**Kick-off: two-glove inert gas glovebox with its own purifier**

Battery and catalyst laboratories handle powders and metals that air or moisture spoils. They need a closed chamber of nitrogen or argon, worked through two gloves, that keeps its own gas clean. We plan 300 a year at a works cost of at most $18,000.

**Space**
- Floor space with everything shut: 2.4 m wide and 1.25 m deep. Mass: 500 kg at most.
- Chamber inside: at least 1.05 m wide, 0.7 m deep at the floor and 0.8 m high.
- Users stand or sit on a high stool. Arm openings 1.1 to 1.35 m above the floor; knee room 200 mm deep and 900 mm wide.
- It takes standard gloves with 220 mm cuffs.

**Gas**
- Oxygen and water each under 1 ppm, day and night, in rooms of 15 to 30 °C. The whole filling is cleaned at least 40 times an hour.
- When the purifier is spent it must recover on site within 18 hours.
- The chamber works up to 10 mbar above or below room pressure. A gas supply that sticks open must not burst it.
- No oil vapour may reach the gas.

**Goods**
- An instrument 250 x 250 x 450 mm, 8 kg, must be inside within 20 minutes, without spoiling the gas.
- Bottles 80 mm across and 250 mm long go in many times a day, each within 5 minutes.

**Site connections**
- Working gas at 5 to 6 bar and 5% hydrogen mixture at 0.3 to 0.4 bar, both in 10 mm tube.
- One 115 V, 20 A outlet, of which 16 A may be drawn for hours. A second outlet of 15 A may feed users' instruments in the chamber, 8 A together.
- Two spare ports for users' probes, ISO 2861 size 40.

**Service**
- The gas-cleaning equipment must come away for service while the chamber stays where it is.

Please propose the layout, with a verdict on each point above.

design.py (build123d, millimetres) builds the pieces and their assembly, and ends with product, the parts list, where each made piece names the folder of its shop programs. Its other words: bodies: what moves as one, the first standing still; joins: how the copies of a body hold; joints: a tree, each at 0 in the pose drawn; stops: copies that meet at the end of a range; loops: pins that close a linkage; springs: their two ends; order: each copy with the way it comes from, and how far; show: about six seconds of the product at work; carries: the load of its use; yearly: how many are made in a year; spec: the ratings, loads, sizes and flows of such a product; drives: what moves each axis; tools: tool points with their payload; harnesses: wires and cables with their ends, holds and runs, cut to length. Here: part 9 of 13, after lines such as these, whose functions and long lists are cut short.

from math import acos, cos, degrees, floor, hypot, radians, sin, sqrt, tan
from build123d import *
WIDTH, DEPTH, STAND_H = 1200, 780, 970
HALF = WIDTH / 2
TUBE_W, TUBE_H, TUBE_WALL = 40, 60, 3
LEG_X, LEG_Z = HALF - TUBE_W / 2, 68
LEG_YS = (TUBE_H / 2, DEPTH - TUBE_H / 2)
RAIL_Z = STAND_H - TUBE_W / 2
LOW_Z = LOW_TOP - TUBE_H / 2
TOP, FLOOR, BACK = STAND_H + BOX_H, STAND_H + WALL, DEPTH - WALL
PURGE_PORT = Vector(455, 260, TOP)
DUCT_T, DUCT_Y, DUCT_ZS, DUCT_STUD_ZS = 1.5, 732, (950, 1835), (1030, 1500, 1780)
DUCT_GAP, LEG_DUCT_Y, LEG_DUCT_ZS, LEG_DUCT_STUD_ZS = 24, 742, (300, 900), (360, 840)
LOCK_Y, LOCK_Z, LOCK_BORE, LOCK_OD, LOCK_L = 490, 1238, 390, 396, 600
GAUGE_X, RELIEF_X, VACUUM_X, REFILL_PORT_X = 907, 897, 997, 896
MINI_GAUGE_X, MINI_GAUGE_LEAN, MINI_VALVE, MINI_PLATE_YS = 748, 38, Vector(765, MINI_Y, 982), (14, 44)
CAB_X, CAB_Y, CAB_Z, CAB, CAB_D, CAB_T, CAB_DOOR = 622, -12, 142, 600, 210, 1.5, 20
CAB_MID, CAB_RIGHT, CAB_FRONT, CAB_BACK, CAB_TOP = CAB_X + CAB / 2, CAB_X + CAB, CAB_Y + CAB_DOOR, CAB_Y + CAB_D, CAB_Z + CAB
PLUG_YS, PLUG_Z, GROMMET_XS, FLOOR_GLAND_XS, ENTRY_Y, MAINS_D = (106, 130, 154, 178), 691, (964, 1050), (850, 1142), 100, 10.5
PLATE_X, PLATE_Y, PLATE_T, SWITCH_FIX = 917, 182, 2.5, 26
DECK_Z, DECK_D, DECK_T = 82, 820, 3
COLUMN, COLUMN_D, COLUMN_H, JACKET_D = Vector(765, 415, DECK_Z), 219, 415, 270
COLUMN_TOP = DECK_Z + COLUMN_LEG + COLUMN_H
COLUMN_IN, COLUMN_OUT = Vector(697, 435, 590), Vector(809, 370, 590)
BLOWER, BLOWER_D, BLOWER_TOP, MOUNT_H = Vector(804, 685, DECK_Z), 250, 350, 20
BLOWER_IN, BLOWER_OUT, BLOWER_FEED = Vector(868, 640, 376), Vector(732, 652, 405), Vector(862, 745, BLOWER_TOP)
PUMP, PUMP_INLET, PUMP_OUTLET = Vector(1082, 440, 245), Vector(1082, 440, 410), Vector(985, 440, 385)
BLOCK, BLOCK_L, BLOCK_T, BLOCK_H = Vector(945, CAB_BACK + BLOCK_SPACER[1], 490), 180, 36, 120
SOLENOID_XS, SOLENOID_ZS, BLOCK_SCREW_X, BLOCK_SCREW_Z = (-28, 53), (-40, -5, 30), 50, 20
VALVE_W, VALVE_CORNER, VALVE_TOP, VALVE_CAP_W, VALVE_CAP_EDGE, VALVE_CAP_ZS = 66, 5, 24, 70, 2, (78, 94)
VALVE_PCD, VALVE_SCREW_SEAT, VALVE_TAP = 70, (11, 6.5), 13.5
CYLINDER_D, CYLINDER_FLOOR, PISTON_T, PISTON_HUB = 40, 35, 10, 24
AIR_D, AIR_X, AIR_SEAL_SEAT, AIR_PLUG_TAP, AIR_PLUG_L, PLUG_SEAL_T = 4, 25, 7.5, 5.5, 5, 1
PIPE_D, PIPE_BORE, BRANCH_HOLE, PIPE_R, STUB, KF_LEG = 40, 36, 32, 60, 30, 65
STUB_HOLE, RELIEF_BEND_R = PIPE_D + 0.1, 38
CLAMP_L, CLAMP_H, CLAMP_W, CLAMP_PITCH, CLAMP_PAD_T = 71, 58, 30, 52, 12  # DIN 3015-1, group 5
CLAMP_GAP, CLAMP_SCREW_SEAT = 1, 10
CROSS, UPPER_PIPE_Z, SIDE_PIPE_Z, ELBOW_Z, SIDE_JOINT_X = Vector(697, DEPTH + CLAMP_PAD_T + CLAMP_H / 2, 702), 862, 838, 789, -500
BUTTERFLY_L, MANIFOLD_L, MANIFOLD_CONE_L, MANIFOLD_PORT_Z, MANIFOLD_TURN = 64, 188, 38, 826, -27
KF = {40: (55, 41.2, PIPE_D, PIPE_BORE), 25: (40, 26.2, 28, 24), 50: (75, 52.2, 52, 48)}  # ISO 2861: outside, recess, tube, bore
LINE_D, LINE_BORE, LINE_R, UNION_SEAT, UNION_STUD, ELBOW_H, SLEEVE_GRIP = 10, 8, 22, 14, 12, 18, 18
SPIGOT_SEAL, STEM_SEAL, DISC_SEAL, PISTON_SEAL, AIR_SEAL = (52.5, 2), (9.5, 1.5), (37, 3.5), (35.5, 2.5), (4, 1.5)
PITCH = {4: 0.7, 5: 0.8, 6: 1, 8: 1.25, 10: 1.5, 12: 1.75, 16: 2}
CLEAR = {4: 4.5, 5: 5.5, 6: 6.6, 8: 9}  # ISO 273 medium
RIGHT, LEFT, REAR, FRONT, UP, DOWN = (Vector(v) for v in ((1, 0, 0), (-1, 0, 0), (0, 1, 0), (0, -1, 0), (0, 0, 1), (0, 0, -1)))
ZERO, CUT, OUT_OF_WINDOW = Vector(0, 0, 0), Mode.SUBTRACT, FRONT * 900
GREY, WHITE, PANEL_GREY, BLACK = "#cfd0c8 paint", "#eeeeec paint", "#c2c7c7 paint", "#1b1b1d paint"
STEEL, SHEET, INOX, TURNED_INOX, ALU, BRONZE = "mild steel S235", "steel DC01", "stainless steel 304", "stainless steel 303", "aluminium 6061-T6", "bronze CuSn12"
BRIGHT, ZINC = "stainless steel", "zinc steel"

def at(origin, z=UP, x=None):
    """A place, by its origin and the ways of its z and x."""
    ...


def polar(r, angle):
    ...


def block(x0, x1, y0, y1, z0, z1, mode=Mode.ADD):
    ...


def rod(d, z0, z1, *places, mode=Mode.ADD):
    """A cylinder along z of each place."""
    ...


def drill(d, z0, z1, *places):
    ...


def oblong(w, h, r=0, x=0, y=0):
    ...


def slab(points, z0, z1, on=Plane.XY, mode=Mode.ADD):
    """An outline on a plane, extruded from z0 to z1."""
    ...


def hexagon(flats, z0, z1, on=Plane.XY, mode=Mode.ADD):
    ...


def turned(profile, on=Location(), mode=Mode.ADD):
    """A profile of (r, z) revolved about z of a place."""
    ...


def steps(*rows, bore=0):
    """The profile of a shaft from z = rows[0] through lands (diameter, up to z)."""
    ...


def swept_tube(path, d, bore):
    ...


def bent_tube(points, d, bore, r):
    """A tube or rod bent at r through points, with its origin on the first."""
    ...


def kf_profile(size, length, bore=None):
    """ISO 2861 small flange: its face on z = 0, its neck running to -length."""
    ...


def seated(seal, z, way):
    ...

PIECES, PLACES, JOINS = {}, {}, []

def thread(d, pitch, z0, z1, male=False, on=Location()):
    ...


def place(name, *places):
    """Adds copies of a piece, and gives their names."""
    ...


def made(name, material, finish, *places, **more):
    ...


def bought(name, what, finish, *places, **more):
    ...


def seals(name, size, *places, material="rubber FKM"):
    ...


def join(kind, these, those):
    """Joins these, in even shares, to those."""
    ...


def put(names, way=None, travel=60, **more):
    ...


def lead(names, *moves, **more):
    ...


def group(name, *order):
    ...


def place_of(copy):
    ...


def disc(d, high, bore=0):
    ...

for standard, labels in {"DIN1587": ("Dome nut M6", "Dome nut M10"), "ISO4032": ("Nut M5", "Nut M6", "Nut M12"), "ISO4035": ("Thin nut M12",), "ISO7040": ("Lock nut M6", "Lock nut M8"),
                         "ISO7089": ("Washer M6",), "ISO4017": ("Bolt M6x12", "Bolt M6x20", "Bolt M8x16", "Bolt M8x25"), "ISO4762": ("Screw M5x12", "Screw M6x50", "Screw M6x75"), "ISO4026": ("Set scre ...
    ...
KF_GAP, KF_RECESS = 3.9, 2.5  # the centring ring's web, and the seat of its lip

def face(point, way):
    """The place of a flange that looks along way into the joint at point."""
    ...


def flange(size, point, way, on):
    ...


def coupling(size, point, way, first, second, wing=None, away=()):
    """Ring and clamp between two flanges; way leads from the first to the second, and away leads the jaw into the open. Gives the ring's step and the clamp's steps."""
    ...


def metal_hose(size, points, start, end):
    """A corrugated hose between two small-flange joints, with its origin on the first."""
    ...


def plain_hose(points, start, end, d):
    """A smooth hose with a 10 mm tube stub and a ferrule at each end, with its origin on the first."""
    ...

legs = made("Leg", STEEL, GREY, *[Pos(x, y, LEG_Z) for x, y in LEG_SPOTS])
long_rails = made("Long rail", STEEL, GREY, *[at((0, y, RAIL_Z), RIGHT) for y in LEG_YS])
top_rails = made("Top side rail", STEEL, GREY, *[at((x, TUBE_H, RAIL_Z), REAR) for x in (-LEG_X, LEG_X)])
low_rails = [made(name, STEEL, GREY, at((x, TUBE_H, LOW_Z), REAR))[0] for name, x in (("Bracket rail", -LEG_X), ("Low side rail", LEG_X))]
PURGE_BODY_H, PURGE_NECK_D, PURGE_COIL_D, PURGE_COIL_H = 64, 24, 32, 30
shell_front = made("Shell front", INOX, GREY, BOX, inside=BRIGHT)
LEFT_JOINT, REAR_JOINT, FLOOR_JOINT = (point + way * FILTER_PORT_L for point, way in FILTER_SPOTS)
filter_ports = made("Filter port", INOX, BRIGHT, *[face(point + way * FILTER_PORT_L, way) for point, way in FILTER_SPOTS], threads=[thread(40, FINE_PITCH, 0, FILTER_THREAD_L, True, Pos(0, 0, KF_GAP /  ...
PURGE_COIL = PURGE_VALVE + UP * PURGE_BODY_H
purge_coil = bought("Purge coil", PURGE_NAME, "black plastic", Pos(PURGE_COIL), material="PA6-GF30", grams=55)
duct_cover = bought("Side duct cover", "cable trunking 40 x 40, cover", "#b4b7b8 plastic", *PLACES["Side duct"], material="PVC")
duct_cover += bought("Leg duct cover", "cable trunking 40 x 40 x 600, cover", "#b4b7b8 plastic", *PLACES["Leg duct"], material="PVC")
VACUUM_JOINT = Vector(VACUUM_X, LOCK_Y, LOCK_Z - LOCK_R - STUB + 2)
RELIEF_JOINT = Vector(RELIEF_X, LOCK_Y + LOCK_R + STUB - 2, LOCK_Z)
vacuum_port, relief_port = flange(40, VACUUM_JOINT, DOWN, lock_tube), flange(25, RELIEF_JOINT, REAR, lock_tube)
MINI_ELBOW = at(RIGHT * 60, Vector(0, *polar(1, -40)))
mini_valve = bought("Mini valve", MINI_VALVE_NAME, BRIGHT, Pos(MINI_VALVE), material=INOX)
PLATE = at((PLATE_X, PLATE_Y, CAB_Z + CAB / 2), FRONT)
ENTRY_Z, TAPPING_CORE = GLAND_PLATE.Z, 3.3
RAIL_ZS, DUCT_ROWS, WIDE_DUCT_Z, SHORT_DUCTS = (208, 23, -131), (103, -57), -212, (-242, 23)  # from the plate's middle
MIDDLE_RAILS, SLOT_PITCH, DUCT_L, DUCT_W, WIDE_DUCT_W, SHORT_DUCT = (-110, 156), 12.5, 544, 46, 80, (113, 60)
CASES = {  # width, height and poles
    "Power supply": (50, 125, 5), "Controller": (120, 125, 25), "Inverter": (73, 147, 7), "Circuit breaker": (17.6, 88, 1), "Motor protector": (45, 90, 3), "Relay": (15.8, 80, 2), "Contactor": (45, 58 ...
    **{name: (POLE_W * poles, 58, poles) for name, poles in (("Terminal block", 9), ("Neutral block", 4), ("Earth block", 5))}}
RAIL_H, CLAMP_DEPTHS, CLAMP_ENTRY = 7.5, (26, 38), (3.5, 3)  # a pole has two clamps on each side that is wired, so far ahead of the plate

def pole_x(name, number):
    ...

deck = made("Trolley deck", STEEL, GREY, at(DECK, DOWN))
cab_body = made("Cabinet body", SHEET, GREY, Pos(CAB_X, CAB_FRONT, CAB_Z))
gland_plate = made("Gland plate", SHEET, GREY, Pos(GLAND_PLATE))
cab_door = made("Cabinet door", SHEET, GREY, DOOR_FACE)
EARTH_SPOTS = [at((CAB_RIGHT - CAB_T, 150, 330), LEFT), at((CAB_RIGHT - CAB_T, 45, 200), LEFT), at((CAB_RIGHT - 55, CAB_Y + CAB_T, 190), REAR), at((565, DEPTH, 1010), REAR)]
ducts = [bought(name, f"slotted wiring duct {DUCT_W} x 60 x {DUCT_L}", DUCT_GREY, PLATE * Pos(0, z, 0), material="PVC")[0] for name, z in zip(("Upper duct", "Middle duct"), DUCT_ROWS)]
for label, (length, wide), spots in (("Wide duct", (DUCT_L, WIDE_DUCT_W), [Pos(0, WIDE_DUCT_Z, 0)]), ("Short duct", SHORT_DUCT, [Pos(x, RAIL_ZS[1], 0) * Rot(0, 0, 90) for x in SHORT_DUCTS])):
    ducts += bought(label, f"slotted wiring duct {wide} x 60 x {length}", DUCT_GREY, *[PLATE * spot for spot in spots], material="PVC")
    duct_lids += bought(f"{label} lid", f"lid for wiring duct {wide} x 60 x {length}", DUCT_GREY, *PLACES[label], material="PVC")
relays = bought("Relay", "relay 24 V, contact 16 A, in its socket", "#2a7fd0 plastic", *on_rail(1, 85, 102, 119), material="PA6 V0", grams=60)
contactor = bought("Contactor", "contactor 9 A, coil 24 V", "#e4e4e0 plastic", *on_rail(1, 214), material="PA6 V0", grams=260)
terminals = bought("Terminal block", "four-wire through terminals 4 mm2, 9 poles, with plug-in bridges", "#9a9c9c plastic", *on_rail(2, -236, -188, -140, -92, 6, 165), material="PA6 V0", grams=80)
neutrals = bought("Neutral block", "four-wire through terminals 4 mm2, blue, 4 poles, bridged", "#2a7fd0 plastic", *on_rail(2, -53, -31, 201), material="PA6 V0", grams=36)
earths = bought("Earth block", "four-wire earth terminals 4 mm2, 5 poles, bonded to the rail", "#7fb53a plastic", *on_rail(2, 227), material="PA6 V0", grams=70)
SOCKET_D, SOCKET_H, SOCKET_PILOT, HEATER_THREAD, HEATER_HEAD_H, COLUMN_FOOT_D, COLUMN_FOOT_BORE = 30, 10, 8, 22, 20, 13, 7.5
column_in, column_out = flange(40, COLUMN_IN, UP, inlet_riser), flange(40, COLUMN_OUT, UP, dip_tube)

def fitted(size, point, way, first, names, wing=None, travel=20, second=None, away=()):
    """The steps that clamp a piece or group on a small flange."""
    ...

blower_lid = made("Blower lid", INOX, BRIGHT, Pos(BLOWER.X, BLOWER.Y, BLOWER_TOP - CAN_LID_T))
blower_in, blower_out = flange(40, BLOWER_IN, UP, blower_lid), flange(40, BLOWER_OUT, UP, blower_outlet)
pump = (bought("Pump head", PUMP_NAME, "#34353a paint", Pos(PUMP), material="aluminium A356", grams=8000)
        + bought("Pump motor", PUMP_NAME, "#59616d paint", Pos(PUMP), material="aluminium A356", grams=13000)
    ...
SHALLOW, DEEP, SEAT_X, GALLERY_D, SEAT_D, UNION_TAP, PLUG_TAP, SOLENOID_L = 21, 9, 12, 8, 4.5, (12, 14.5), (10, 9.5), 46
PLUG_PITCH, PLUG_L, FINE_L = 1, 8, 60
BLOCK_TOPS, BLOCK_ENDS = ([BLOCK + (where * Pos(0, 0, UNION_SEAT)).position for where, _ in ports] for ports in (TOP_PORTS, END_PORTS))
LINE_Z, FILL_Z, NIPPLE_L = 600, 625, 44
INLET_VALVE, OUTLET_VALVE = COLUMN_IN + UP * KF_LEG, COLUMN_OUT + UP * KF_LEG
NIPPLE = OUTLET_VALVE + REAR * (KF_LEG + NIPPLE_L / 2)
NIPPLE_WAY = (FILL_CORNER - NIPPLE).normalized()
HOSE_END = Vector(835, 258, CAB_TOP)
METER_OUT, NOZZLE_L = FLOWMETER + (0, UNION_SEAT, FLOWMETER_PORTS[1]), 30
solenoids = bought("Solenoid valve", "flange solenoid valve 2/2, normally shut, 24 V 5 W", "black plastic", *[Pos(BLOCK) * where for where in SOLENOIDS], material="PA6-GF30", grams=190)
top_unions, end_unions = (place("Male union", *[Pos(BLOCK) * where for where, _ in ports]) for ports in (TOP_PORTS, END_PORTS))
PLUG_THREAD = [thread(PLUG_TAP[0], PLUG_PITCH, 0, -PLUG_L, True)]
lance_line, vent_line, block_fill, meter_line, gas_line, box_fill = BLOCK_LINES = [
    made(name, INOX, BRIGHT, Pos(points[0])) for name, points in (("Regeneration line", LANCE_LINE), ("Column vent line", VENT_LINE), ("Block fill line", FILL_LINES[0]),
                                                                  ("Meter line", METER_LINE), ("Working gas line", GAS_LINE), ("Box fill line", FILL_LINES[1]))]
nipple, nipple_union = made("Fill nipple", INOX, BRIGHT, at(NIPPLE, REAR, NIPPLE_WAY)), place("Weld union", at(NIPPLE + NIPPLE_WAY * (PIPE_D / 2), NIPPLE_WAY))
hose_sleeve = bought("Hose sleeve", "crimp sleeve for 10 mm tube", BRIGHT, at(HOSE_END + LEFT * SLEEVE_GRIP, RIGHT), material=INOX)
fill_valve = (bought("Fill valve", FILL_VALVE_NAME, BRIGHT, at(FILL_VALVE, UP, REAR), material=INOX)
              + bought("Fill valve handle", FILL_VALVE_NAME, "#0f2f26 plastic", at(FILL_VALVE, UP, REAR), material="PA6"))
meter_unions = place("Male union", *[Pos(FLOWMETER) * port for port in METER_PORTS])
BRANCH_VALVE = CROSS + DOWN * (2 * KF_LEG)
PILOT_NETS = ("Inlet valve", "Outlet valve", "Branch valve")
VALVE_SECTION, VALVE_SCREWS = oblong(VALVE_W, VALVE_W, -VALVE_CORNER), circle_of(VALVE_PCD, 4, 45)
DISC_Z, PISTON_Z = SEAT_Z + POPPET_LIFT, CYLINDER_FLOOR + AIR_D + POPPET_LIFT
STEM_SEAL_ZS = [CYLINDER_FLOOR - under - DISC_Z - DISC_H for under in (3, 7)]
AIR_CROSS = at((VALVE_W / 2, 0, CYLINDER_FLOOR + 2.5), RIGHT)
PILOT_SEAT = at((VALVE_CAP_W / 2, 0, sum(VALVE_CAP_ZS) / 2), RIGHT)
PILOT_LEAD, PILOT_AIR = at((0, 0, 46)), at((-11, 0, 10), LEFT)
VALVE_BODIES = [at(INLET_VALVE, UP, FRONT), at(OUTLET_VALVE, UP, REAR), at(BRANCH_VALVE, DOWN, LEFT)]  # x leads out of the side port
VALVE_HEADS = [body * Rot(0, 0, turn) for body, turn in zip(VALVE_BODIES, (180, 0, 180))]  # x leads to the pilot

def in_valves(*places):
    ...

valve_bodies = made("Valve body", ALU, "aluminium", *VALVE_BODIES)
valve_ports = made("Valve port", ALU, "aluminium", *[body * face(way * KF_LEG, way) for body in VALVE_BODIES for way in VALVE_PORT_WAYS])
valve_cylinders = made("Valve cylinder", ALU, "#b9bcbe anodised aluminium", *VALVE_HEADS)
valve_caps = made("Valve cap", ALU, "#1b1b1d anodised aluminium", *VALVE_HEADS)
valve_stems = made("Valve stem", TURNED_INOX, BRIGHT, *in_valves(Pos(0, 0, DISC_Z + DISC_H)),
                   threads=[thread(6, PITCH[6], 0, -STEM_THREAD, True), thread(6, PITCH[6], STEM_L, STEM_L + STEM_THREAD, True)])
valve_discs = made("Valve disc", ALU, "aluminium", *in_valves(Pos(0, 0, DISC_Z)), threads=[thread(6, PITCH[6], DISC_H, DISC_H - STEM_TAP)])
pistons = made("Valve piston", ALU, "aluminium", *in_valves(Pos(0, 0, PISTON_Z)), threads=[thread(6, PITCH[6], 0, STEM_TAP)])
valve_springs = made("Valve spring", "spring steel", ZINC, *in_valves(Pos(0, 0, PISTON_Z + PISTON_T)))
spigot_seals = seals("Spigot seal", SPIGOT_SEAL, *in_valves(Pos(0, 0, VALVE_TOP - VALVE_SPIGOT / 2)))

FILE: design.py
stem_seals = seals("Stem seal", STEM_SEAL, *[stem * Pos(0, 0, z) for stem in PLACES["Valve stem"] for z in STEM_SEAL_ZS])
disc_seals = seals("Disc seal", DISC_SEAL, *in_valves(seated(DISC_SEAL, DISC_Z, 1)))
piston_seals = seals("Piston seal", PISTON_SEAL, *in_valves(Pos(0, 0, PISTON_Z + PISTON_T / 2)))
air_seals = seals("Air seal", AIR_SEAL, *in_valves(Pos(AIR_X, 0) * seated(AIR_SEAL, VALVE_CAP_ZS[0], -1)))
plug_seals = bought("Plug seal", "sealing ring DIN 7603 for M5", "copper", *in_valves(AIR_CROSS), material="copper")
air_plugs = bought("Air plug", "screw plug M5", "nickel", *in_valves(AIR_CROSS * Pos(0, 0, PLUG_SEAL_T)), material="brass CW617N", threads=[thread(5, PITCH[5], 0, -AIR_PLUG_L, True)])
valve_screws = place("Screw M6x75", *in_valves(*[Pos(x, y, VALVE_CAP_ZS[1] - VALVE_SCREW_SEAT[1]) for x, y in VALVE_SCREWS]))
pilots = bought("Pilot valve", "banjo solenoid valve 3/2, 24 V 2 W, push-in port for 4 mm tube", "black plastic",
                *[head * PILOT_SEAT * Rot(0, 0, turn) for head, turn in zip(VALVE_HEADS, (0, 0, 180))], material="PA6-GF30", grams=60, threads=PLUG_THREAD)
inlet_foot, inlet_side, outlet_foot, outlet_side, branch_foot, branch_side = ([name] for name in valve_ports)
join("weld", valve_ports, valve_bodies)
join("snap", disc_seals, valve_discs)  # kept by the dovetail


def valve_order(k):
    """Welds the body and finishes its face, bore and seat, builds the poppet into the cylinder with locking sealant on both threads, and draws the cap down on the spring."""
    name, up, one, two, four = PILOT_NETS[k].lower(), Plane(VALVE_BODIES[k]).z_dir, *(slice(n * k, n * k + n) for n in (1, 2, 4))
    foot, side = valve_ports[two]
    return [group(f"{name} poppet", put(valve_stems[one]), put(stem_seals[two], up), put(valve_discs[one], -up), put(disc_seals[one], -up)),
            group(f"{name} piston", put(pistons[one]), put(piston_seals[one], -up)),
            group(f"{name} head", put(valve_cylinders[one]), put(spigot_seals[one], -up), *[put(names[one], Plane(VALVE_HEADS[k]).x_dir) for names in (plug_seals, air_plugs)],
                  put([f"@{name} poppet"], -up, 80), put([f"@{name} piston"], up), put(valve_springs[one] + air_seals[one], up)),
            group(name, put(valve_bodies[one]), put([foot], -up), put([side], Plane(VALVE_BODIES[k]).x_dir),
                  *[put(names, up, 80) for names in ([f"@{name} head"], valve_caps[one], valve_screws[four])])]


# ---------------------------------------------------------------- pipework
TEE = LEFT_JOINT + LEFT * KF_LEG
PIPE_JOINTS = [Vector(x, CROSS.Y, BRANCH_VALVE.Z) for x in (SIDE_JOINT_X, CROSS.X - 3 * KF_LEG, CROSS.X - KF_LEG)]
PROBE_TEE = BRANCH_VALVE + LEFT * (2 * KF_LEG)
PROBE_BRANCH, PROBE_JOINT, PROBE_L = PROBE_TEE + REAR * KF_LEG, PROBE_TEE + (KF_LEG, 2 * KF_LEG, 0), 52
SIDE_PIPE = [TEE + UP * (KF_LEG - STUB), (TEE.X, TEE.Y, SIDE_PIPE_Z), (TEE.X - 20, CROSS.Y, SIDE_PIPE_Z), (TEE.X - 20, CROSS.Y, BRANCH_VALVE.Z), PIPE_JOINTS[0] + LEFT * STUB]
UPPER_PIPE = [REAR_JOINT + REAR * STUB, REAR_JOINT + REAR * 165, (REAR_JOINT.X, CROSS.Y, UPPER_PIPE_Z), (CROSS.X, CROSS.Y, UPPER_PIPE_Z), CROSS + UP * (KF_LEG + STUB)]
ELBOW_FOOT, ELBOW_END = INLET_VALVE + FRONT * KF_LEG, Vector(COLUMN_IN.X, 480, ELBOW_Z)
ELBOW_R, ELBOW_LEGS = (ELBOW_Z - ELBOW_FOOT.Z) / 2, (10, ELBOW_END.Y - ELBOW_FOOT.Y + 10)
MANIFOLD_TOP = VACUUM_JOINT + DOWN * BUTTERFLY_L
MANIFOLD_END, MANIFOLD_PORT = MANIFOLD_TOP + DOWN * MANIFOLD_L, Vector(VACUUM_X, LOCK_Y, MANIFOLD_PORT_Z)
SIDE_WAY, MINI_WAY = Vector(polar(1, MANIFOLD_TURN)), Vector(polar(1, MANIFOLD_TURN - 90))
MANIFOLD_D, MANIFOLD_BORE = KF[50][2:]
SIDE_JOINT, REDUCER_L = MANIFOLD_PORT + SIDE_WAY * (STUB + 16), 40
MANIFOLD_UNIONS = [at(MANIFOLD_PORT + MINI_WAY * (MANIFOLD_D / 2), MINI_WAY, UP), at(SIDE_JOINT + SIDE_WAY * (KF_GAP / 2 + 6), SIDE_WAY, UP)]
MANIFOLD_SEATS = [(union * Pos(0, 0, UNION_SEAT)).position for union in MANIFOLD_UNIONS]
RELIEF_TOP = RELIEF_JOINT + (0, 70, 75)
RELIEF_ELBOW = [RELIEF_JOINT + REAR * STUB, RELIEF_JOINT + REAR * 70, RELIEF_TOP + DOWN * STUB]
INLET_HOSE = [ELBOW_END, (CROSS.X, 615, 742), CROSS + FRONT * KF_LEG]
BLOWER_RISER_TOP = BLOWER_IN + UP * 125
BLOWER_HOSE = [NIPPLE + REAR * (NIPPLE_L / 2), (841, 607, 622), BLOWER_RISER_TOP]
RETURN_HOSE = [BLOWER_OUT, (731, 664, 520), (676, 666, 592), (611, 611, 584), (596, 543, 468), (543, 495, 380), (507, 569, 318),  # it hangs in a slack loop
               (546, 651, 378), (566, 636, 444), (536, 634, 496), (435, 655, 542), (411, 655, 600), (425, 655, 680), (FLOOR_JOINT.X, FLOOR_JOINT.Y, 790), FLOOR_JOINT]
PUMP_HOSE = [MANIFOLD_END + DOWN * REDUCER_L, (1035, 468, 570), PUMP_INLET]
EXHAUST_HOSE, EXHAUST_WAY = [PUMP_OUTLET, (980, 500, 510), (1030, 540, 650), Vector(1070, 515, 745)], Vector(0.35, -0.35, 1).normalized()
MINI_HOSE = [MINI_VALVE + (MINI_ELBOW * Pos(0, 0, UNION_SEAT)).position, (862, 275, 866), (925, 365, 830), MANIFOLD_SEATS[0]]
BLOCK_HOSE = [MANIFOLD_SEATS[1], (1141, 388, 816), (1160, 279, 712), (1167, 233, 539), BLOCK_ENDS[0]]
METER_HOSE = [HOSE_END, (696, 226, 738), (620, 250, 690), (596, 320, 580), (545, 350, 480), METER_OUT]


def make_side_pipe():
    with BuildPart() as part:
        add(bent_tube(SIDE_PIPE, PIPE_D, PIPE_BORE, PIPE_R))
        drill(BRANCH_HOLE, 0, PIPE_D, at((0, 0, STUB - KF_LEG), RIGHT))
    return part.part


def make_upper_pipe():
    return bent_tube(UPPER_PIPE, PIPE_D, PIPE_BORE, PIPE_R)


def make_inlet_elbow():
    """A return bend, from the inlet valve's side port back over the valve."""
    short, long = ELBOW_LEGS
    with BuildLine(Plane.YZ) as path:
        Line((0, 0), (-short, 0))
        ThreePointArc((-short, 0), (-short - ELBOW_R, ELBOW_R), (-short, 2 * ELBOW_R))
        Line((-short, 2 * ELBOW_R), (long - short, 2 * ELBOW_R))
    return swept_tube(path.wire(), PIPE_D, PIPE_BORE)


def make_relief_elbow():
    return bent_tube(RELIEF_ELBOW, *KF[25][2:], RELIEF_BEND_R)


def make_lower_pipe():
    return disc(PIPE_D, PIPE_JOINTS[1].X - PIPE_JOINTS[0].X - 2 * STUB, PIPE_BORE)


CLAMP_SCREWS = [(0, side * CLAMP_PITCH / 2) for side in (-1, 1)]


def make_clamp_pad():
    with BuildPart() as part:
        slab(oblong(CLAMP_W, CLAMP_L, 3), 0, CLAMP_PAD_T)
        drill(6, 0, CLAMP_PAD_T, *CLAMP_SCREWS)
    return part.part


def make_pipe_clamp():
    """One of two like halves; the pipe lies along x."""
    with BuildPart() as part:
        slab(oblong(CLAMP_W, CLAMP_L, 4), CLAMP_GAP / 2, CLAMP_H / 2)
        drill(PIPE_D, -CLAMP_W, CLAMP_W, at(ZERO, RIGHT))
        drill(CLEAR[6], 0, CLAMP_H, *CLAMP_SCREWS)
        drill(11, CLAMP_SCREW_SEAT, CLAMP_H, *CLAMP_SCREWS)
    return part.part


def make_probe_elbow():
    r = KF_LEG - STUB
    with BuildLine() as path:
        CenterArc((r, STUB), r, 180, -90)
    with BuildPart() as part:
        add(swept_tube(path.wire(), PIPE_D, PIPE_BORE))
        for end in (face(ZERO, FRONT), face(PROBE_JOINT - PROBE_BRANCH, RIGHT)):
            turned(kf_profile(40, STUB - KF_GAP / 2), end)
    return part.part


def make_blower_riser():
    return disc(PIPE_D, BLOWER_RISER_TOP.Z - BLOWER_IN.Z - 2 * STUB, PIPE_BORE)


def make_pipe_branch():
    with BuildPart() as part:
        turned(steps(6, (PIPE_D, KF_LEG - STUB), bore=PIPE_BORE))
        drill(STUB_HOLE, -PIPE_D, PIPE_D, at(ZERO, RIGHT))
    return part.part


def make_cross_pipe():
    with BuildPart() as part:
        turned(steps(STUB - KF_LEG, (PIPE_D, KF_LEG - STUB), bore=PIPE_BORE))
        drill(BRANCH_HOLE, 0, PIPE_D, at(ZERO, RIGHT))
    return part.part


def make_vacuum_manifold():
    port = (0, 0, MANIFOLD_PORT_Z - MANIFOLD_END.Z)
    with BuildPart() as part:
        turned(steps(STUB, (MANIFOLD_D, MANIFOLD_L - STUB - MANIFOLD_CONE_L), bore=MANIFOLD_BORE))
        drill(STUB_HOLE, 0, MANIFOLD_D, at(port, RIGHT))
        drill(LINE_BORE, 0, MANIFOLD_D, at(port, FRONT))
    return part.part


def make_manifold_cone():
    with BuildPart() as part:
        turned([(MANIFOLD_BORE / 2, 0), (MANIFOLD_D / 2, 0), (MANIFOLD_D / 2, 8), (PIPE_D / 2, MANIFOLD_CONE_L), (PIPE_BORE / 2, MANIFOLD_CONE_L), (MANIFOLD_BORE / 2, 8)])
    return part.part


def make_vacuum_reducer():
    """KF50 to KF25."""
    length = REDUCER_L - KF_GAP
    with BuildPart() as part:
        turned(kf_profile(50, 12, KF[25][3]))
        turned(kf_profile(25, length - 11), at((0, 0, -length), DOWN))
    return part.part


def make_vacuum_valve():
    """KF40 at both ends; its stem lies along x."""
    with BuildPart() as part:
        for way in (UP, DOWN):
            turned(kf_profile(40, 14), face(way * (BUTTERFLY_L / 2), way))
        turned(steps(-20, (58, 20), bore=PIPE_BORE))
        rod(24, 22, 34, at(ZERO, RIGHT))
        drill(8.1, -24.1, 34, at(ZERO, RIGHT))
    return part.part


def make_vacuum_valve_lever():
    lever = at((45, 0, 0), (0.28, -1, 0), UP)
    with BuildPart() as part:
        rod(PIPE_BORE - 0.4, -1.5, 1.5)
        rod(8, -24, 36, at(ZERO, RIGHT))
        turned([(0, 34.1), (16, 34.1), (16, 56, 5), (0, 56)], at(ZERO, RIGHT))
        turned([(0, 0), (5, 0), (5, 52), (11, 54, 5), (11, 74, 10), (0, 74)], lever)
    return part.part


def make_oxygen_probe():
    with BuildPart() as part:
        turned(kf_profile(40, 21, 0))
        rod(16, -3, 50)
    return part.part


def make_oxygen_probe_head():
    with BuildPart() as part:
        slab(oblong(58, 80, 4), -143, -21)
        drill(16, -143, -138)
    return part.part


def make_moisture_probe():
    with BuildPart() as part:
        turned(kf_profile(40, 12, 0))
        hexagon(27, -22, -12)
        turned(steps(-PROBE_L, (14, 12 - PROBE_L), (24, -12), (12, 30)))
    return part.part

def make_relief_valve():
    with BuildPart() as part:
        turned(kf_profile(25, 12, 10))
        turned(steps(-160, (18, -11), bore=10))
        for flats, z0, z1 in ((24, -26, -12), (26, -46, -30), (24, -66, -52), (36, -112, -72), (24, -134, -118), (19, -160, -144)):
            hexagon(flats, z0, z1)
        drill(10, -80, 0)
        drill(10, -160, -100)
    return part.part


def make_inlet_hose():
    return metal_hose(40, INLET_HOSE, REAR, REAR)


def make_blower_hose():
    return metal_hose(40, BLOWER_HOSE, REAR, DOWN)


def make_return_hose():
    return metal_hose(40, RETURN_HOSE, UP, UP)


def make_pump_hose():
    return metal_hose(25, PUMP_HOSE, DOWN, DOWN)


def make_exhaust_hose():
    return metal_hose(25, EXHAUST_HOSE, UP, EXHAUST_WAY)


def make_dust_cap():
    with BuildPart() as part:
        turned([(0, 0), (20, 0), (20, -6), (22, -6), (22, 2, 1.5), (0, 2)])
    return part.part


def make_mini_vacuum_hose():
    return plain_hose(MINI_HOSE, Plane(MINI_ELBOW).z_dir, -MINI_WAY, 15)


def make_block_vacuum_hose():
    return plain_hose(BLOCK_HOSE, SIDE_WAY, LEFT, 15)


def make_meter_hose():
    return plain_hose(METER_HOSE, LEFT, FRONT, 16)


side_pipe, upper_pipe, inlet_elbow, relief_elbow = (made(name, INOX, BRIGHT, Pos(points[0])) for name, points in
                                                    (("Side pipe", SIDE_PIPE), ("Upper pipe", UPPER_PIPE), ("Inlet elbow", [ELBOW_FOOT + FRONT * STUB]), ("Relief elbow", RELIEF_ELBOW)))
lower_pipe = made("Lower pipe", INOX, BRIGHT, at(PIPE_JOINTS[0] + RIGHT * STUB, RIGHT))
cross_pipe, link_pipe = made("Cross pipe", INOX, BRIGHT, at(CROSS, UP, FRONT)), place("Cross pipe", at(PROBE_TEE, RIGHT, REAR))
CLAMP_SPOTS = [at((x, CROSS.Y, z), REAR) for x, z in ((-LEG_X, BRANCH_VALVE.Z), (LEG_X, UPPER_PIPE_Z))]
clamp_pads = made("Clamp pad", STEEL, GREY, *[where * Pos(0, 0, -CLAMP_H / 2 - CLAMP_PAD_T) for where in CLAMP_SPOTS])
pipe_clamps = bought("Pipe clamp", f"half of a pipe clamp DIN 3015-1, group 5, for {PIPE_D}", "#14302c plastic", *[where * Rot(0, turn, 0) for where in CLAMP_SPOTS for turn in (180, 0)], material="PP")
clamp_screws = place("Screw M6x50", *[where * Pos(x, y, CLAMP_SCREW_SEAT) for where in CLAMP_SPOTS for x, y in CLAMP_SCREWS])
join("weld", clamp_pads, legs[1::2])
join("clamp", pipe_clamps, side_pipe + upper_pipe)
blower_riser = made("Blower riser", INOX, BRIGHT, Pos(BLOWER_IN + UP * STUB))
riser_ends = flange(40, BLOWER_IN, DOWN, blower_riser) + flange(40, BLOWER_RISER_TOP, UP, blower_riser)
branches = made("Pipe branch", INOX, BRIGHT, at(TEE, RIGHT, UP), at(CROSS, FRONT, UP), at(PROBE_TEE, REAR, RIGHT))
manifold = made("Vacuum manifold", INOX, BRIGHT, at(MANIFOLD_END, UP, SIDE_WAY))
manifold_cone = made("Manifold cone", INOX, BRIGHT, Pos(MANIFOLD_TOP + DOWN * (STUB + MANIFOLD_CONE_L)))
reducer = made("Vacuum reducer", INOX, BRIGHT, face(MANIFOLD_END, UP))
manifold_unions = place("Weld union", *MANIFOLD_UNIONS)
tee_in, tee_top, side_end = flange(40, LEFT_JOINT, RIGHT, branches[:1]), flange(40, TEE + UP * KF_LEG, UP, side_pipe), flange(40, PIPE_JOINTS[0], RIGHT, side_pipe)
lower_ends = flange(40, PIPE_JOINTS[0], LEFT, lower_pipe) + flange(40, PIPE_JOINTS[1], RIGHT, lower_pipe)
link_ends = flange(40, PIPE_JOINTS[1], LEFT, link_pipe) + flange(40, PIPE_JOINTS[2], RIGHT, link_pipe)
upper_ends = flange(40, REAR_JOINT, FRONT, upper_pipe) + flange(40, CROSS + UP * KF_LEG, DOWN, upper_pipe)
cross_top, cross_foot, cross_front = (flange(40, CROSS + way * KF_LEG, way, on) for way, on in ((UP, cross_pipe), (DOWN, cross_pipe), (FRONT, branches[1:2])))
link_rear = flange(40, PROBE_BRANCH, REAR, branches[2:])
elbow_ends = flange(40, ELBOW_FOOT, REAR, inlet_elbow) + flange(40, ELBOW_END, REAR, inlet_elbow)
relief_ends = flange(25, RELIEF_JOINT, FRONT, relief_elbow) + flange(25, RELIEF_TOP, UP, relief_elbow)
manifold_top, manifold_foot, manifold_side = flange(40, MANIFOLD_TOP, UP, manifold_cone), flange(50, MANIFOLD_END, DOWN, manifold), flange(40, SIDE_JOINT, SIDE_WAY, manifold)
side_adapter = made("KF40 adapter", INOX, BRIGHT, face(SIDE_JOINT, -SIDE_WAY))
VACUUM_VALVE = Pos(VACUUM_JOINT + DOWN * (BUTTERFLY_L / 2))
HAND_VALVE_NAME = "manual butterfly valve KF40, FKM seat"
vacuum_valve = (bought("Vacuum valve", HAND_VALVE_NAME, BRIGHT, VACUUM_VALVE, material=INOX)
                + bought("Vacuum valve lever", HAND_VALVE_NAME, "black plastic", VACUUM_VALVE, material=INOX, grams=90))
OXYGEN_NAME = "oxygen analyser 0 to 1000 ppm, KF40, 24 V 4 W"
oxygen_probe = (bought("Oxygen probe", OXYGEN_NAME, BRIGHT, face(TEE + UP * KF_LEG, DOWN), material=INOX, grams=200)
                + bought("Oxygen probe head", OXYGEN_NAME, "#1482d2 paint", face(TEE + UP * KF_LEG, DOWN), material=ALU, grams=450))
probe_elbow = bought("Probe elbow", "elbow KF40, 90 degrees, legs 65", BRIGHT, Pos(PROBE_BRANCH), material=INOX)
moisture_probe = bought("Moisture probe", "moisture analyser 0 to 500 ppm, KF40, 24 V 2 W", BRIGHT, face(PROBE_JOINT, LEFT), material=INOX, grams=220)
relief_valve = bought("Relief valve", "relief valve 0.07 bar on a KF25 adapter", BRIGHT, face(RELIEF_TOP, DOWN), material=INOX)
inlet_hose, blower_hose, return_hose, pump_hose, exhaust_hose = (
    bought(name, f"corrugated stainless hose KF{size} x {length}", BRIGHT, Pos(points[0]), material=INOX, flexible=True)
    for name, size, length, points in (("Inlet hose", 40, 300, INLET_HOSE), ("Blower hose", 40, 275, BLOWER_HOSE), ("Return hose", 40, 1400, RETURN_HOSE),
                                       ("Pump hose", 25, 330, PUMP_HOSE), ("Exhaust hose", 25, 420, EXHAUST_HOSE)))
dust_cap = bought("Dust cap", "protective cap KF25, taken off before the pump runs", "#d8261e plastic", face(EXHAUST_HOSE[-1], EXHAUST_WAY), material="LDPE")
mini_hose, block_hose, meter_hose = (
    bought(name, what, finish, Pos(points[0]), material="rubber NBR", grams=220) for name, what, finish, points in
    (("Mini vacuum hose", "braided vacuum hose DN10 x 400", BRIGHT, MINI_HOSE), ("Block vacuum hose", "braided vacuum hose DN10 x 595", BRIGHT, BLOCK_HOSE),
     ("Meter hose", "gas hose DN10 x 630", "black rubber", METER_HOSE)))
join("weld", branches, side_pipe + cross_pipe + link_pipe)
join("weld", manifold_cone + manifold_unions, manifold * 2 + side_adapter)
join("crimp", mini_valve + manifold_unions + end_unions[:1] + hose_sleeve + meter_unions[1:], mini_hose + block_hose + meter_hose)  # cutting rings but for the sleeve


def hosed(size, hose, points, first, start, second, end, way, wings=(None, None)):
    """The steps that clamp a hose or pipe between two small flanges."""
    (ring_a, clamp_a), (ring_b, clamp_b) = coupling(size, points[0], start, first, hose[-2:][:1], wings[0]), coupling(size, points[-1], -end, second, hose[-1:], wings[1])
    return [ring_a, ring_b, put(hose[:1], way), *clamp_a, *clamp_b]


OUTLET_ORDER = [
    group("fill nipple", put(nipple), put(nipple_union, NIPPLE_WAY), put(box_fill, NIPPLE_WAY), put(fill_valve, FRONT), put(block_fill, FRONT)),
    *valve_order(1), group("outlet", put(["@outlet valve"]), *fitted(40, OUTLET_VALVE + REAR * KF_LEG, REAR, outlet_side, ["@fill nipple"], UP.rotate(Axis.Y, -30), second=nipple)),
    *fitted(40, COLUMN_OUT, UP, column_out, ["@outlet"], Vector(polar(1, 40)), second=outlet_foot, away=(DOWN * 30, RIGHT * 100))]
PIPE_ORDER = [
    group("side pipe", put(side_pipe), put(branches[:1], RIGHT), put(tee_in + side_end, RIGHT), put(tee_top, UP)),
    group("lower pipe", put(lower_pipe), put(lower_ends[:1], LEFT), put(lower_ends[1:], RIGHT)),
    group("link pipe", put(link_pipe), put(branches[2:], REAR), put(link_ends[:1], LEFT), put(link_ends[1:], RIGHT), put(link_rear, REAR)),
    group("upper pipe", put(upper_pipe), put(upper_ends[:1], FRONT), put(upper_ends[1:], DOWN)),
    group("cross", put(cross_pipe), put(branches[1:2], FRONT), put(cross_top, UP), put(cross_foot, DOWN), put(cross_front, FRONT)),
    group("inlet elbow", put(inlet_elbow), put(elbow_ends, REAR)),
    group("relief elbow", put(relief_elbow), put(relief_ends[:1], FRONT), put(relief_ends[1:], UP)),
    group("manifold", put(manifold), put(manifold_cone, UP), put(manifold_top, UP), put(manifold_foot, DOWN), put(manifold_side, SIDE_WAY), put(manifold_unions[:1], MINI_WAY)),
    group("adapter", put(side_adapter), put(manifold_unions[1:], SIDE_WAY)),
    *fitted(40, LEFT_JOINT, LEFT, filter_ports[:1], ["@side pipe"], UP, second=tee_in),
    *fitted(40, TEE + UP * KF_LEG, UP, tee_top, oxygen_probe, REAR, 60), lead(duct_cover, RIGHT * 12, REAR * 300),
    *fitted(40, PIPE_JOINTS[0], RIGHT, side_end, ["@lower pipe"], REAR, second=lower_ends[:1]),
    *fitted(40, PIPE_JOINTS[1], RIGHT, lower_ends[1:], ["@link pipe"], UP, second=link_ends[:1]),
    *valve_order(2), *fitted(40, PIPE_JOINTS[2], RIGHT, link_ends[1:], ["@branch valve"], REAR, second=branch_side),
    *fitted(40, CROSS + DOWN * KF_LEG, UP, branch_foot, ["@cross"], REAR, second=cross_foot),
    *hosed(40, ["@upper pipe", *upper_ends], [REAR_JOINT, CROSS + UP * KF_LEG], filter_ports[1:2], REAR, cross_top, DOWN, REAR, (UP, REAR)),
    put(pipe_clamps[::2], LEFT, 36), put(pipe_clamps[1::2], REAR), put(clamp_screws, REAR, 80),
    *fitted(40, PROBE_BRANCH, REAR, link_rear, probe_elbow, UP), *fitted(40, PROBE_JOINT, RIGHT, probe_elbow, moisture_probe, UP + REAR, 60),
    *valve_order(0), *fitted(40, COLUMN_IN, UP, column_in, ["@inlet valve"], LEFT, second=inlet_foot),
    *fitted(40, ELBOW_FOOT, FRONT, inlet_side, ["@inlet elbow"], LEFT, second=elbow_ends[:1]),
    *fitted(25, RELIEF_JOINT, REAR, relief_port, ["@relief elbow"], DOWN, second=relief_ends[:1]),
    *fitted(25, RELIEF_TOP, UP, relief_ends[1:], relief_valve, REAR),
    *fitted(40, VACUUM_JOINT, DOWN, vacuum_port, vacuum_valve, REAR),
    *fitted(40, MANIFOLD_TOP, DOWN, vacuum_valve[:1], ["@manifold"], FRONT, second=manifold_top),
    *fitted(50, MANIFOLD_END, DOWN, manifold_foot, reducer, LEFT),
    *fitted(40, SIDE_JOINT, SIDE_WAY, manifold_side, ["@adapter"], UP, second=side_adapter),
    *hosed(40, inlet_hose, INLET_HOSE, elbow_ends[1:], REAR, cross_front, REAR, RIGHT, (RIGHT, RIGHT)),
    group("blower riser", put(blower_riser), put(riser_ends[:1], DOWN), put(riser_ends[1:], UP)),
    *fitted(40, BLOWER_IN, UP, blower_in, ["@blower riser"], REAR, second=riser_ends[:1]),
    *hosed(40, blower_hose, BLOWER_HOSE, nipple, REAR, riser_ends[1:], DOWN, RIGHT, (UP, REAR)),
    *hosed(40, return_hose, RETURN_HOSE, blower_out, UP, filter_ports[2:], UP, FRONT, (REAR, RIGHT)),
    *hosed(25, pump_hose, PUMP_HOSE, reducer, DOWN, pump[:1], DOWN, RIGHT),
    put(mini_hose, DOWN), put(block_hose, RIGHT), put(meter_hose, LEFT), lead(pilots[:1], REAR * (PLUG_L + 1), LEFT * 60), put(pilots[1:2], REAR), put(pilots[2:], RIGHT)]

# ---------------------------------------------------------------- wiring
# Mains 115 V 20 A: cord, main switch, then
#   motor protector and contactor: pump 400 W, 7 A, by the pump cable
#   breaker 1 and relay 1: column heater 700 W, 6.1 A, by the heater cable; the blower stands while it heats
#   breaker 2 and inverter, started by relay 3: blower 250 W, 3 x 1.4 A, by the blower cable
#   breaker 3: power supply, and through relay 2 the lamp, 0.4 A, by the lamp cable
#   earth terminals: cabinet, door and chamber, each by a wire of its own
# Mains 115 V 15 A from a second, earthed wall outlet: strip supply cable, KF40 feedthrough, strip cord, and the 10 A breaker of the socket strip in the box
# 24 V 5 A from the power supply, of which circulation takes 1.8 A and all loads together 3.3 A: controller, and touch panel 0.3 A through the conduit
#   controller outputs: relays, contactor, blower speed, six solenoid valves by the valve block cable, three pilot valves and the purge valve by a cable each
#   controller inputs, by a cable each: oxygen, moisture, box pressure, the Pt100 in the column's bed, and the pedal, which lies apart
# Working gas, 6 bar, from the valve block: the three pilot valves, by a hose each
CORD_D, PILOT_D, HOSE_D, EXHAUST_D, TIE_H, FERRULE_L = 8, 5, 4, 15, 5, 5
LANES = (2.5, 5, 0, -2.5, -5)  # so far above a duct's middle the panel wires lie
CONTROL_ENTRY, MAINS_ENTRY = (Vector(x, ENTRY_Y, ENTRY_Z) for x in GROMMET_XS)
HEATER_HEAD = Vector(COLUMN.X, COLUMN.Y, COLUMN_TOP + SOCKET_H + HEATER_HEAD_H)
OVER_FLOOR, ON_RAIL = ["floor 1", 121, "floor 2"], ["rail", 116, "rail middle", 116, "rail front"]
SOLENOID_NETS = ("Column refill", "Column vacuum", "Exhaust", "Box fill", "Box vacuum", "Regeneration gas")
INPUT_NETS = ("Pedal up", "Pedal down", "Oxygen", "Moisture", "Pressure", "Bed sensor +", "Bed sensor -")
COILS = dict(zip(("Heater on", "Lamp on", "Blower on", "Pump on"), relays + contactor))
TERMINALS = {  # the net of each pole, from the left: the panel is wired to its top and the field to its underside; neighbours of one net are bridged
    terminals[0]: (None, None, None, None, "Inlet valve", None, "Outlet valve", None, "Branch valve"),
    terminals[1]: (None, "Column refill", None, "Column vacuum", None, "Exhaust", None, "Purge", None),
    terminals[2]: (None, "Box fill", None, "Box vacuum", None, None, "Regeneration gas", None, None),
    terminals[3]: (None, None, None, None, "+24V", "+24V", "+24V", "+24V", None),
    terminals[4]: (None, *INPUT_NETS, None),
    terminals[5]: ("L", "L", "L", "L", "L", "Lamp L", "Heater L", "Mains L", "Pump L"),
    neutrals[0]: ("0V",) * 4, neutrals[1]: ("0V",) * 4, neutrals[2]: ("N",) * 4, earths[0]: ("PE",) * 5}
MARKS = {  # the poles of a device from the left, on its top and on its underside
    "Circuit breaker": (["1"], ["2"]), "Motor protector": (["1", "3", "5"], ["2", "4", "6"]),
    "Relay": (["11", "14"], ["A1", "A2"]), "Contactor": (["1", "3", "5", "13", "A1"], ["2", "4", "6", "14", "A2"]),
    "Power supply": ([], ["L", "N", "PE", "+", "-"]), "Inverter": ([], ["L", "N", "24V", "Run", "AI+", "AI-", "PE"]),
    "Controller": ([], ["+24V", "0V", *PILOT_NETS, *SOLENOID_NETS, "Purge", *COILS, *INPUT_NETS, "Speed +", "Speed -"])}
WIRED = []


def make_tie_mount():
    """The cable lies along x."""
    with BuildPart() as part:
        slab(oblong(20, 20, 2), 0, 1.5)
        block(-5, 5, -3, 3, 1.5, TIE_H)
        block(-2.5, 2.5, -3, 3, 1.5, TIE_H - 1.5, CUT)
    return part.part


roof_ties = bought("Tie mount", "adhesive cable tie mount 20 x 20", "white plastic", at((260, 450, TOP), UP, (0.6, 0.8, 0)), Pos(540, DUCT_Y, TOP), material="PA6")
deck_ties = place("Tie mount", at((915, 320, DECK_Z), UP, FRONT), at((938, 330, DECK_Z), UP, FRONT), Pos(780, 225, DECK_Z), at((1180, 250, DECK_Z), UP, (-0.8, -0.6, 0)))
control_ties = place("Tie mount", *[Pos(800, y, DECK_Z) for y in (180, 155, 130)])
wall_ties = place("Tie mount", at((CAB_RIGHT - CAB_T, 70, 380), LEFT, UP))
back_ties = place("Tie mount", at((CONTROL_ENTRY.X, CAB_BACK, 210), REAR, DOWN), at((695, CAB_BACK, 400), REAR, DOWN), *[at((x, CAB_BACK, z), REAR, LEFT) for x, z in ((935, 675), (1125, 655))])
rear_ties = place("Tie mount", *[at((x, DEPTH, RAIL_Z), REAR) for x in (-520, 0, 520)])
left_ties = place("Tie mount", *[at((-HALF, y, RAIL_Z), LEFT) for y in (330, 700)])
rail_ties = place("Tie mount", *[at((HALF, y, LOW_Z + up), RIGHT, FRONT) for up in (18, -18) for y in (560, 445, 330)])
floor_ties = place("Tie mount", *[Pos(x, y, ENTRY_Z + CAB_T) * Rot(0, 0, turn) * Pos(0, aside) for x, y, turn in ((870, 58, 197), (755, 46, 178), (1130, 56, 0)) for aside in (-10.5, 10.5)])
leg_ties = place("Tie mount", at((HALF, LEG_DUCT_Y, LEG_DUCT_ZS[0] - 60), RIGHT, DOWN))
earth_ties = place("Tie mount", *[at((spot.origin.X, spot.origin.Y, 265), spot.z_dir, UP) for spot in map(Plane, EARTH_SPOTS[1:3])])
valve_ties = place("Tie mount", *[at(OUTLET_VALVE + way * (VALVE_W / 2) + UP * 55, way, REAR) for way in (LEFT, RIGHT)])
blower_ties = place("Tie mount", at((BLOWER.X, BLOWER.Y, BLOWER_TOP), UP, REAR))
strip_ties = place("Tie mount", *[at((-LEG_X + TUBE_W / 2, LEG_YS[1], z), RIGHT, DOWN) for z in (820, 250)])
purge_ties = place("Tie mount", *[at((x, y, TOP), UP, REAR) for x, y in ((PURGE_PORT.X, 400), (PURGE_PORT.X, 660))])
exhaust_ties = place("Tie mount", at((1165, 300, DECK_Z), UP, (0.8, 0.6, 0)))
join("glue", strip_ties, legs[1:2])
join("glue", blower_ties, blower_lid)
join("glue", earth_ties, cab_body + cab_door)
join("glue", valve_ties, valve_cylinders[1:2])
join("glue", leg_ties, legs[3:])
join("glue", floor_ties, gland_plate)
join("glue", roof_ties + purge_ties, shell_front)
join("glue", deck_ties + control_ties + exhaust_ties, deck)
join("glue", wall_ties + back_ties, cab_body)
join("glue", rear_ties, long_rails[1:])
join("glue", left_ties, top_rails[:1])
join("glue", rail_ties, low_rails[1:])


def tie(mount, d=CORD_D, aside=0):
    where = Plane(place_of(mount))
    return {"tie": mount, "at": where.from_local_coords((0, aside, TIE_H + d / 2)), "along": where.x_dir}


def grip(gland_copy, point):
    return {"by": gland_copy, "at": point, "along": UP}


def lands(on, by, point, out, **more):
    return {"on": on, "by": by, "at": point, "out": out, **more}


def free_clamp(way, poles):
    """The next empty clamp on the top or underside of poles (device, number): each wire has one of its own."""
    device, number, depth, _ = taken = next(spot for second in (0, 1) for device, number in poles if (spot := (device, number, CLAMP_DEPTHS[(number + second) % 2], way.Z)) not in WIRED)
    WIRED.append(taken)
    name, middle = device.rsplit("-", 1)[0], place_of(device).position
    return device, Vector(middle.X + pole_x(name, number), PLATE_Y - depth, middle.Z) + way * (CASES[name][1] / 2), way


def pole(device, mark):
    way, marks = next(side for side in zip((UP, DOWN), MARKS[device.rsplit("-", 1)[0]]) if mark in side[1])
    return free_clamp(way, [(device, marks.index(mark))])


def terminal(net, way=UP, blocks=TERMINALS):
    return free_clamp(way, [(device, number) for device in blocks for number, its_net in enumerate(TERMINALS[device]) if its_net == net])


def ferrule(device, point, way):
    return lands(device, "ferrule", point, way)


def slot_x(point):
    """The middle of the duct's nearest slot."""
    return PLATE_X + (floor((point.X - PLATE_X) / SLOT_PITCH) + 0.5) * SLOT_PITCH


def in_slot(point, row, wide):
    """Where the wire from a clamp passes the wall of the duct whose middle lies at row."""
    return Vector(slot_x(point), point.Y, row + (wide / 2 - DUCT_T) * (1 if point.Z > row else -1))


def dressed(first, last, points, ferrules, duct=None):
    """A wire that is bent by hand round the inner points."""
    legs = [b - a for a, b in zip(points, points[1:])]
    length = sum(leg.length for leg in legs) - ferrules * FERRULE_L - 3 * sum(a.get_angle(b) > 60 for a, b in zip(legs, legs[1:]))
    return {"via": [first, round(length), *points[1:-1], last], "dressed": True, **({"in": duct} if duct else {})}


def core_way(net, bare, end):
    """From the end of a cable's jacket to a terminal. An earth core lies in a loop, so that it lets go last."""
    loop = [bare + (-130, 0, up) for up in (0, 18)] if net == "PE" else []
    return [bare, *loop, Vector(slot_x(end), end.Y, [bare, *loop][-1].Z), in_slot(end, PLATE.position.Z + WIDE_DUCT_Z, WIDE_DUCT_W), end]


def lane_y(k):
    return PLATE_Y - 17 - 3.75 * (k % 9)


def field_cable(name, side, k, kind, d, size, cores, load, holds, way):
    """The k-th cable that turns into one end of the wide duct and is stripped there; its cores (net, colour, amps) rise through the duct's slots."""
    turn, pins = max(2 * d + 16, 4 * d), {str(pin): core for pin, core in enumerate(cores, 1)}
    bare = Vector(CAB_MID, lane_y(k), PLATE.position.Z + WIDE_DUCT_Z - 24 + 14 * ((k + 2 * (k // 9)) % 3)) + side * (CAB / 2 - turn - max(d, CORD_D))
    ends = {f"x{pin}": ferrule(*terminal(core[0], DOWN)) for pin, core in pins.items()}
    return {"name": f"{name} cable", "after": roof_ties[0], "holds": holds, "ends": {"load": load, "strip": {"by": "strip", "at": bare, "along": -side}, **ends},
            "runs": [["load", *way, bare + FRONT * (2 * turn), bare + (FRONT + side) * turn, "strip"],
                     *[dressed("strip", tail, core_way(core[0], bare, end["at"]), 1, ducts[2]) for core, (tail, end) in zip(cores, ends.items())]],
            "cables": [{"kind": kind, "d": d, "from": "load", "to": "strip", "cores": [[net, pin, pin, colour, amps] for pin, (net, colour, amps) in pins.items()]}],
            "wires": [[net, f"strip.{pin}", f"x{pin}.1", f"{size} mm2 {colour} 600 V", amps] for pin, (net, colour, amps) in pins.items()]}

def mains_cable(name, k, sheath, size, amps, load, holds, way, d=CORD_D):
    holds = {**holds, "floor": tie(floor_ties[5 - k // 4], CORD_D, CORD_D / 2 * (1 - k % 4))} if "floor" in way else holds
    return field_cable(name, RIGHT, k, f"3x{size} {sheath} cable", d, size, [(f"{name} L", "black", amps), ("N", "white", amps), ("PE", "green-yellow", 0)], load, holds, way)


def over_floor(d, k):
    """The holds of the k-th control cable along the cabinet's floor, four to a mount."""
    return {f"floor {n}": tie(mount, d, PILOT_D * (k % 4 - 2) + d / 2) for n, mount in enumerate(floor_ties[k // 4:4:2], 1)}


def control_cable(name, k, cores, load, mounts, to_deck, inside, after=pilots[2], sheath="grey"):
    """It is tied to each of mounts, and under the cabinet; inside: its lengths from there to the cabinet's floor, and from that to the duct."""
    holds = {hold: tie(mount, PILOT_D, PILOT_D * (k % 5 - 2)) for hold, mount in {**mounts, "deck": control_ties[k // 3]}.items()}
    holds.update(over_floor(PILOT_D, k))
    way = [*to_deck, "deck", inside[0], CONTROL_ENTRY + polar(11, 51.4 * k), *OVER_FLOOR, inside[1]]
    return {**field_cable(name, LEFT, k, f"{len(cores)}x0.5 {sheath} cable", PILOT_D, 0.5, cores, load, holds, way), "after": after}


def on_pilot(k, by, port):
    where = Plane(place_of(pilots[k]) * port)
    return lands(pilots[k], by, where.origin, where.z_dir)


def pilot_cable(k, *route):
    return control_cable(PILOT_NETS[k], k, [(PILOT_NETS[k], "brown", 0.1), ("0V", "blue", 0.1)], on_pilot(k, "lead", PILOT_LEAD), *route)


def probe_cable(name, k, amps, *route):
    return control_cable(name, k, [("+24V", "brown", amps), ("0V", "blue", amps), (name, "black", 0.02)], *route, sheath="black")


def block_cable():
    """It is stripped under the valve block, and a sleeved pair goes on to each solenoid."""
    fork, cores = Vector(CONTROL_ENTRY.X, BLOCK.Y + BLOCK_T + 52, BLOCK.Z - 130), [core for net in SOLENOID_NETS for core in ((net, "brown", 0.2), ("0V", "blue", 0.2))]
    harness = field_cable("Valve block", LEFT, 7, "12x0.5 black cable", CORD_D, 0.5, cores, {"by": "strip", "at": fork, "along": UP}, {"back": tie(back_ties[0]), **over_floor(CORD_D, 7)},
                          [190, "back", 385, CONTROL_ENTRY + (0, 110, -15), CONTROL_ENTRY + (0, 55, -48), CONTROL_ENTRY, *OVER_FLOOR, 232])
    for k, (valve, length) in enumerate(zip(solenoids, (110, 150, 190) * 2)):
        way = RIGHT if k < len(SOLENOID_ZS) else LEFT
        plug = place_of(valve).position + REAR * (SOLENOID_L - 2) + way * 19
        harness["ends"][f"v{k}"] = lands(valve, "screw", plug, REAR, row=UP, pitch=3)
        harness["runs"].append({"via": ["load", length, (plug.X, plug.Y + 22 + 6 * (k % 3), plug.Z - 25), f"v{k}"], "cover": "sleeve"})
        harness["wires"] += [[core, f"load.{2 * k + pin}", f"v{k}.{pin}", f"0.5 mm2 {colour}", amps] for pin, (core, colour, amps) in enumerate(cores[2 * k:2 * k + 2], 1)]
    return harness


def purge_cable():
    """It follows the lamp's cable from the roof to the trolley, and the other control cables into the cabinet."""
    holds = {**dict(zip(("roof", "corner"), (tie(mount, PILOT_D) for mount in purge_ties))),
             **{hold: tie(mount, PILOT_D, -CORD_D) for hold, mount in {"edge": roof_ties[1], **MAINS_RAIL}.items()}, "deck": tie(control_ties[2], PILOT_D),
             **{hold: tie(mount, PILOT_D) for hold, mount in zip(OVER_FLOOR[::2], floor_ties[::2])}}
    way = [180, (PURGE_PORT.X, 330, TOP + 60), "roof", 262, "corner", 130, (475, DUCT_Y - 22, TOP + 8), "edge",
           2060, (612, DUCT_Y - 8, TOP + 12), (643, DUCT_Y - 8, 1850), (643, DUCT_Y - 8, DUCT_ZS[0]), (636, LEG_DUCT_Y - 13, 880), (636, LEG_DUCT_Y - 13, LEG_DUCT_ZS[0]), (630, 690, 150), *FROM_RAIL, "deck",
           335, CONTROL_ENTRY + polar(11, 25), *OVER_FLOOR, 230]
    load = lands(purge_coil[0], "lead", PURGE_COIL + (0, PURGE_COIL_D / 2, PURGE_COIL_H / 2), REAR)
    return field_cable("Purge valve", LEFT, 9, "2x0.5 grey cable", PILOT_D, 0.5, [("Purge", "brown", 0.2), ("0V", "blue", 0.2)], load, holds, way)
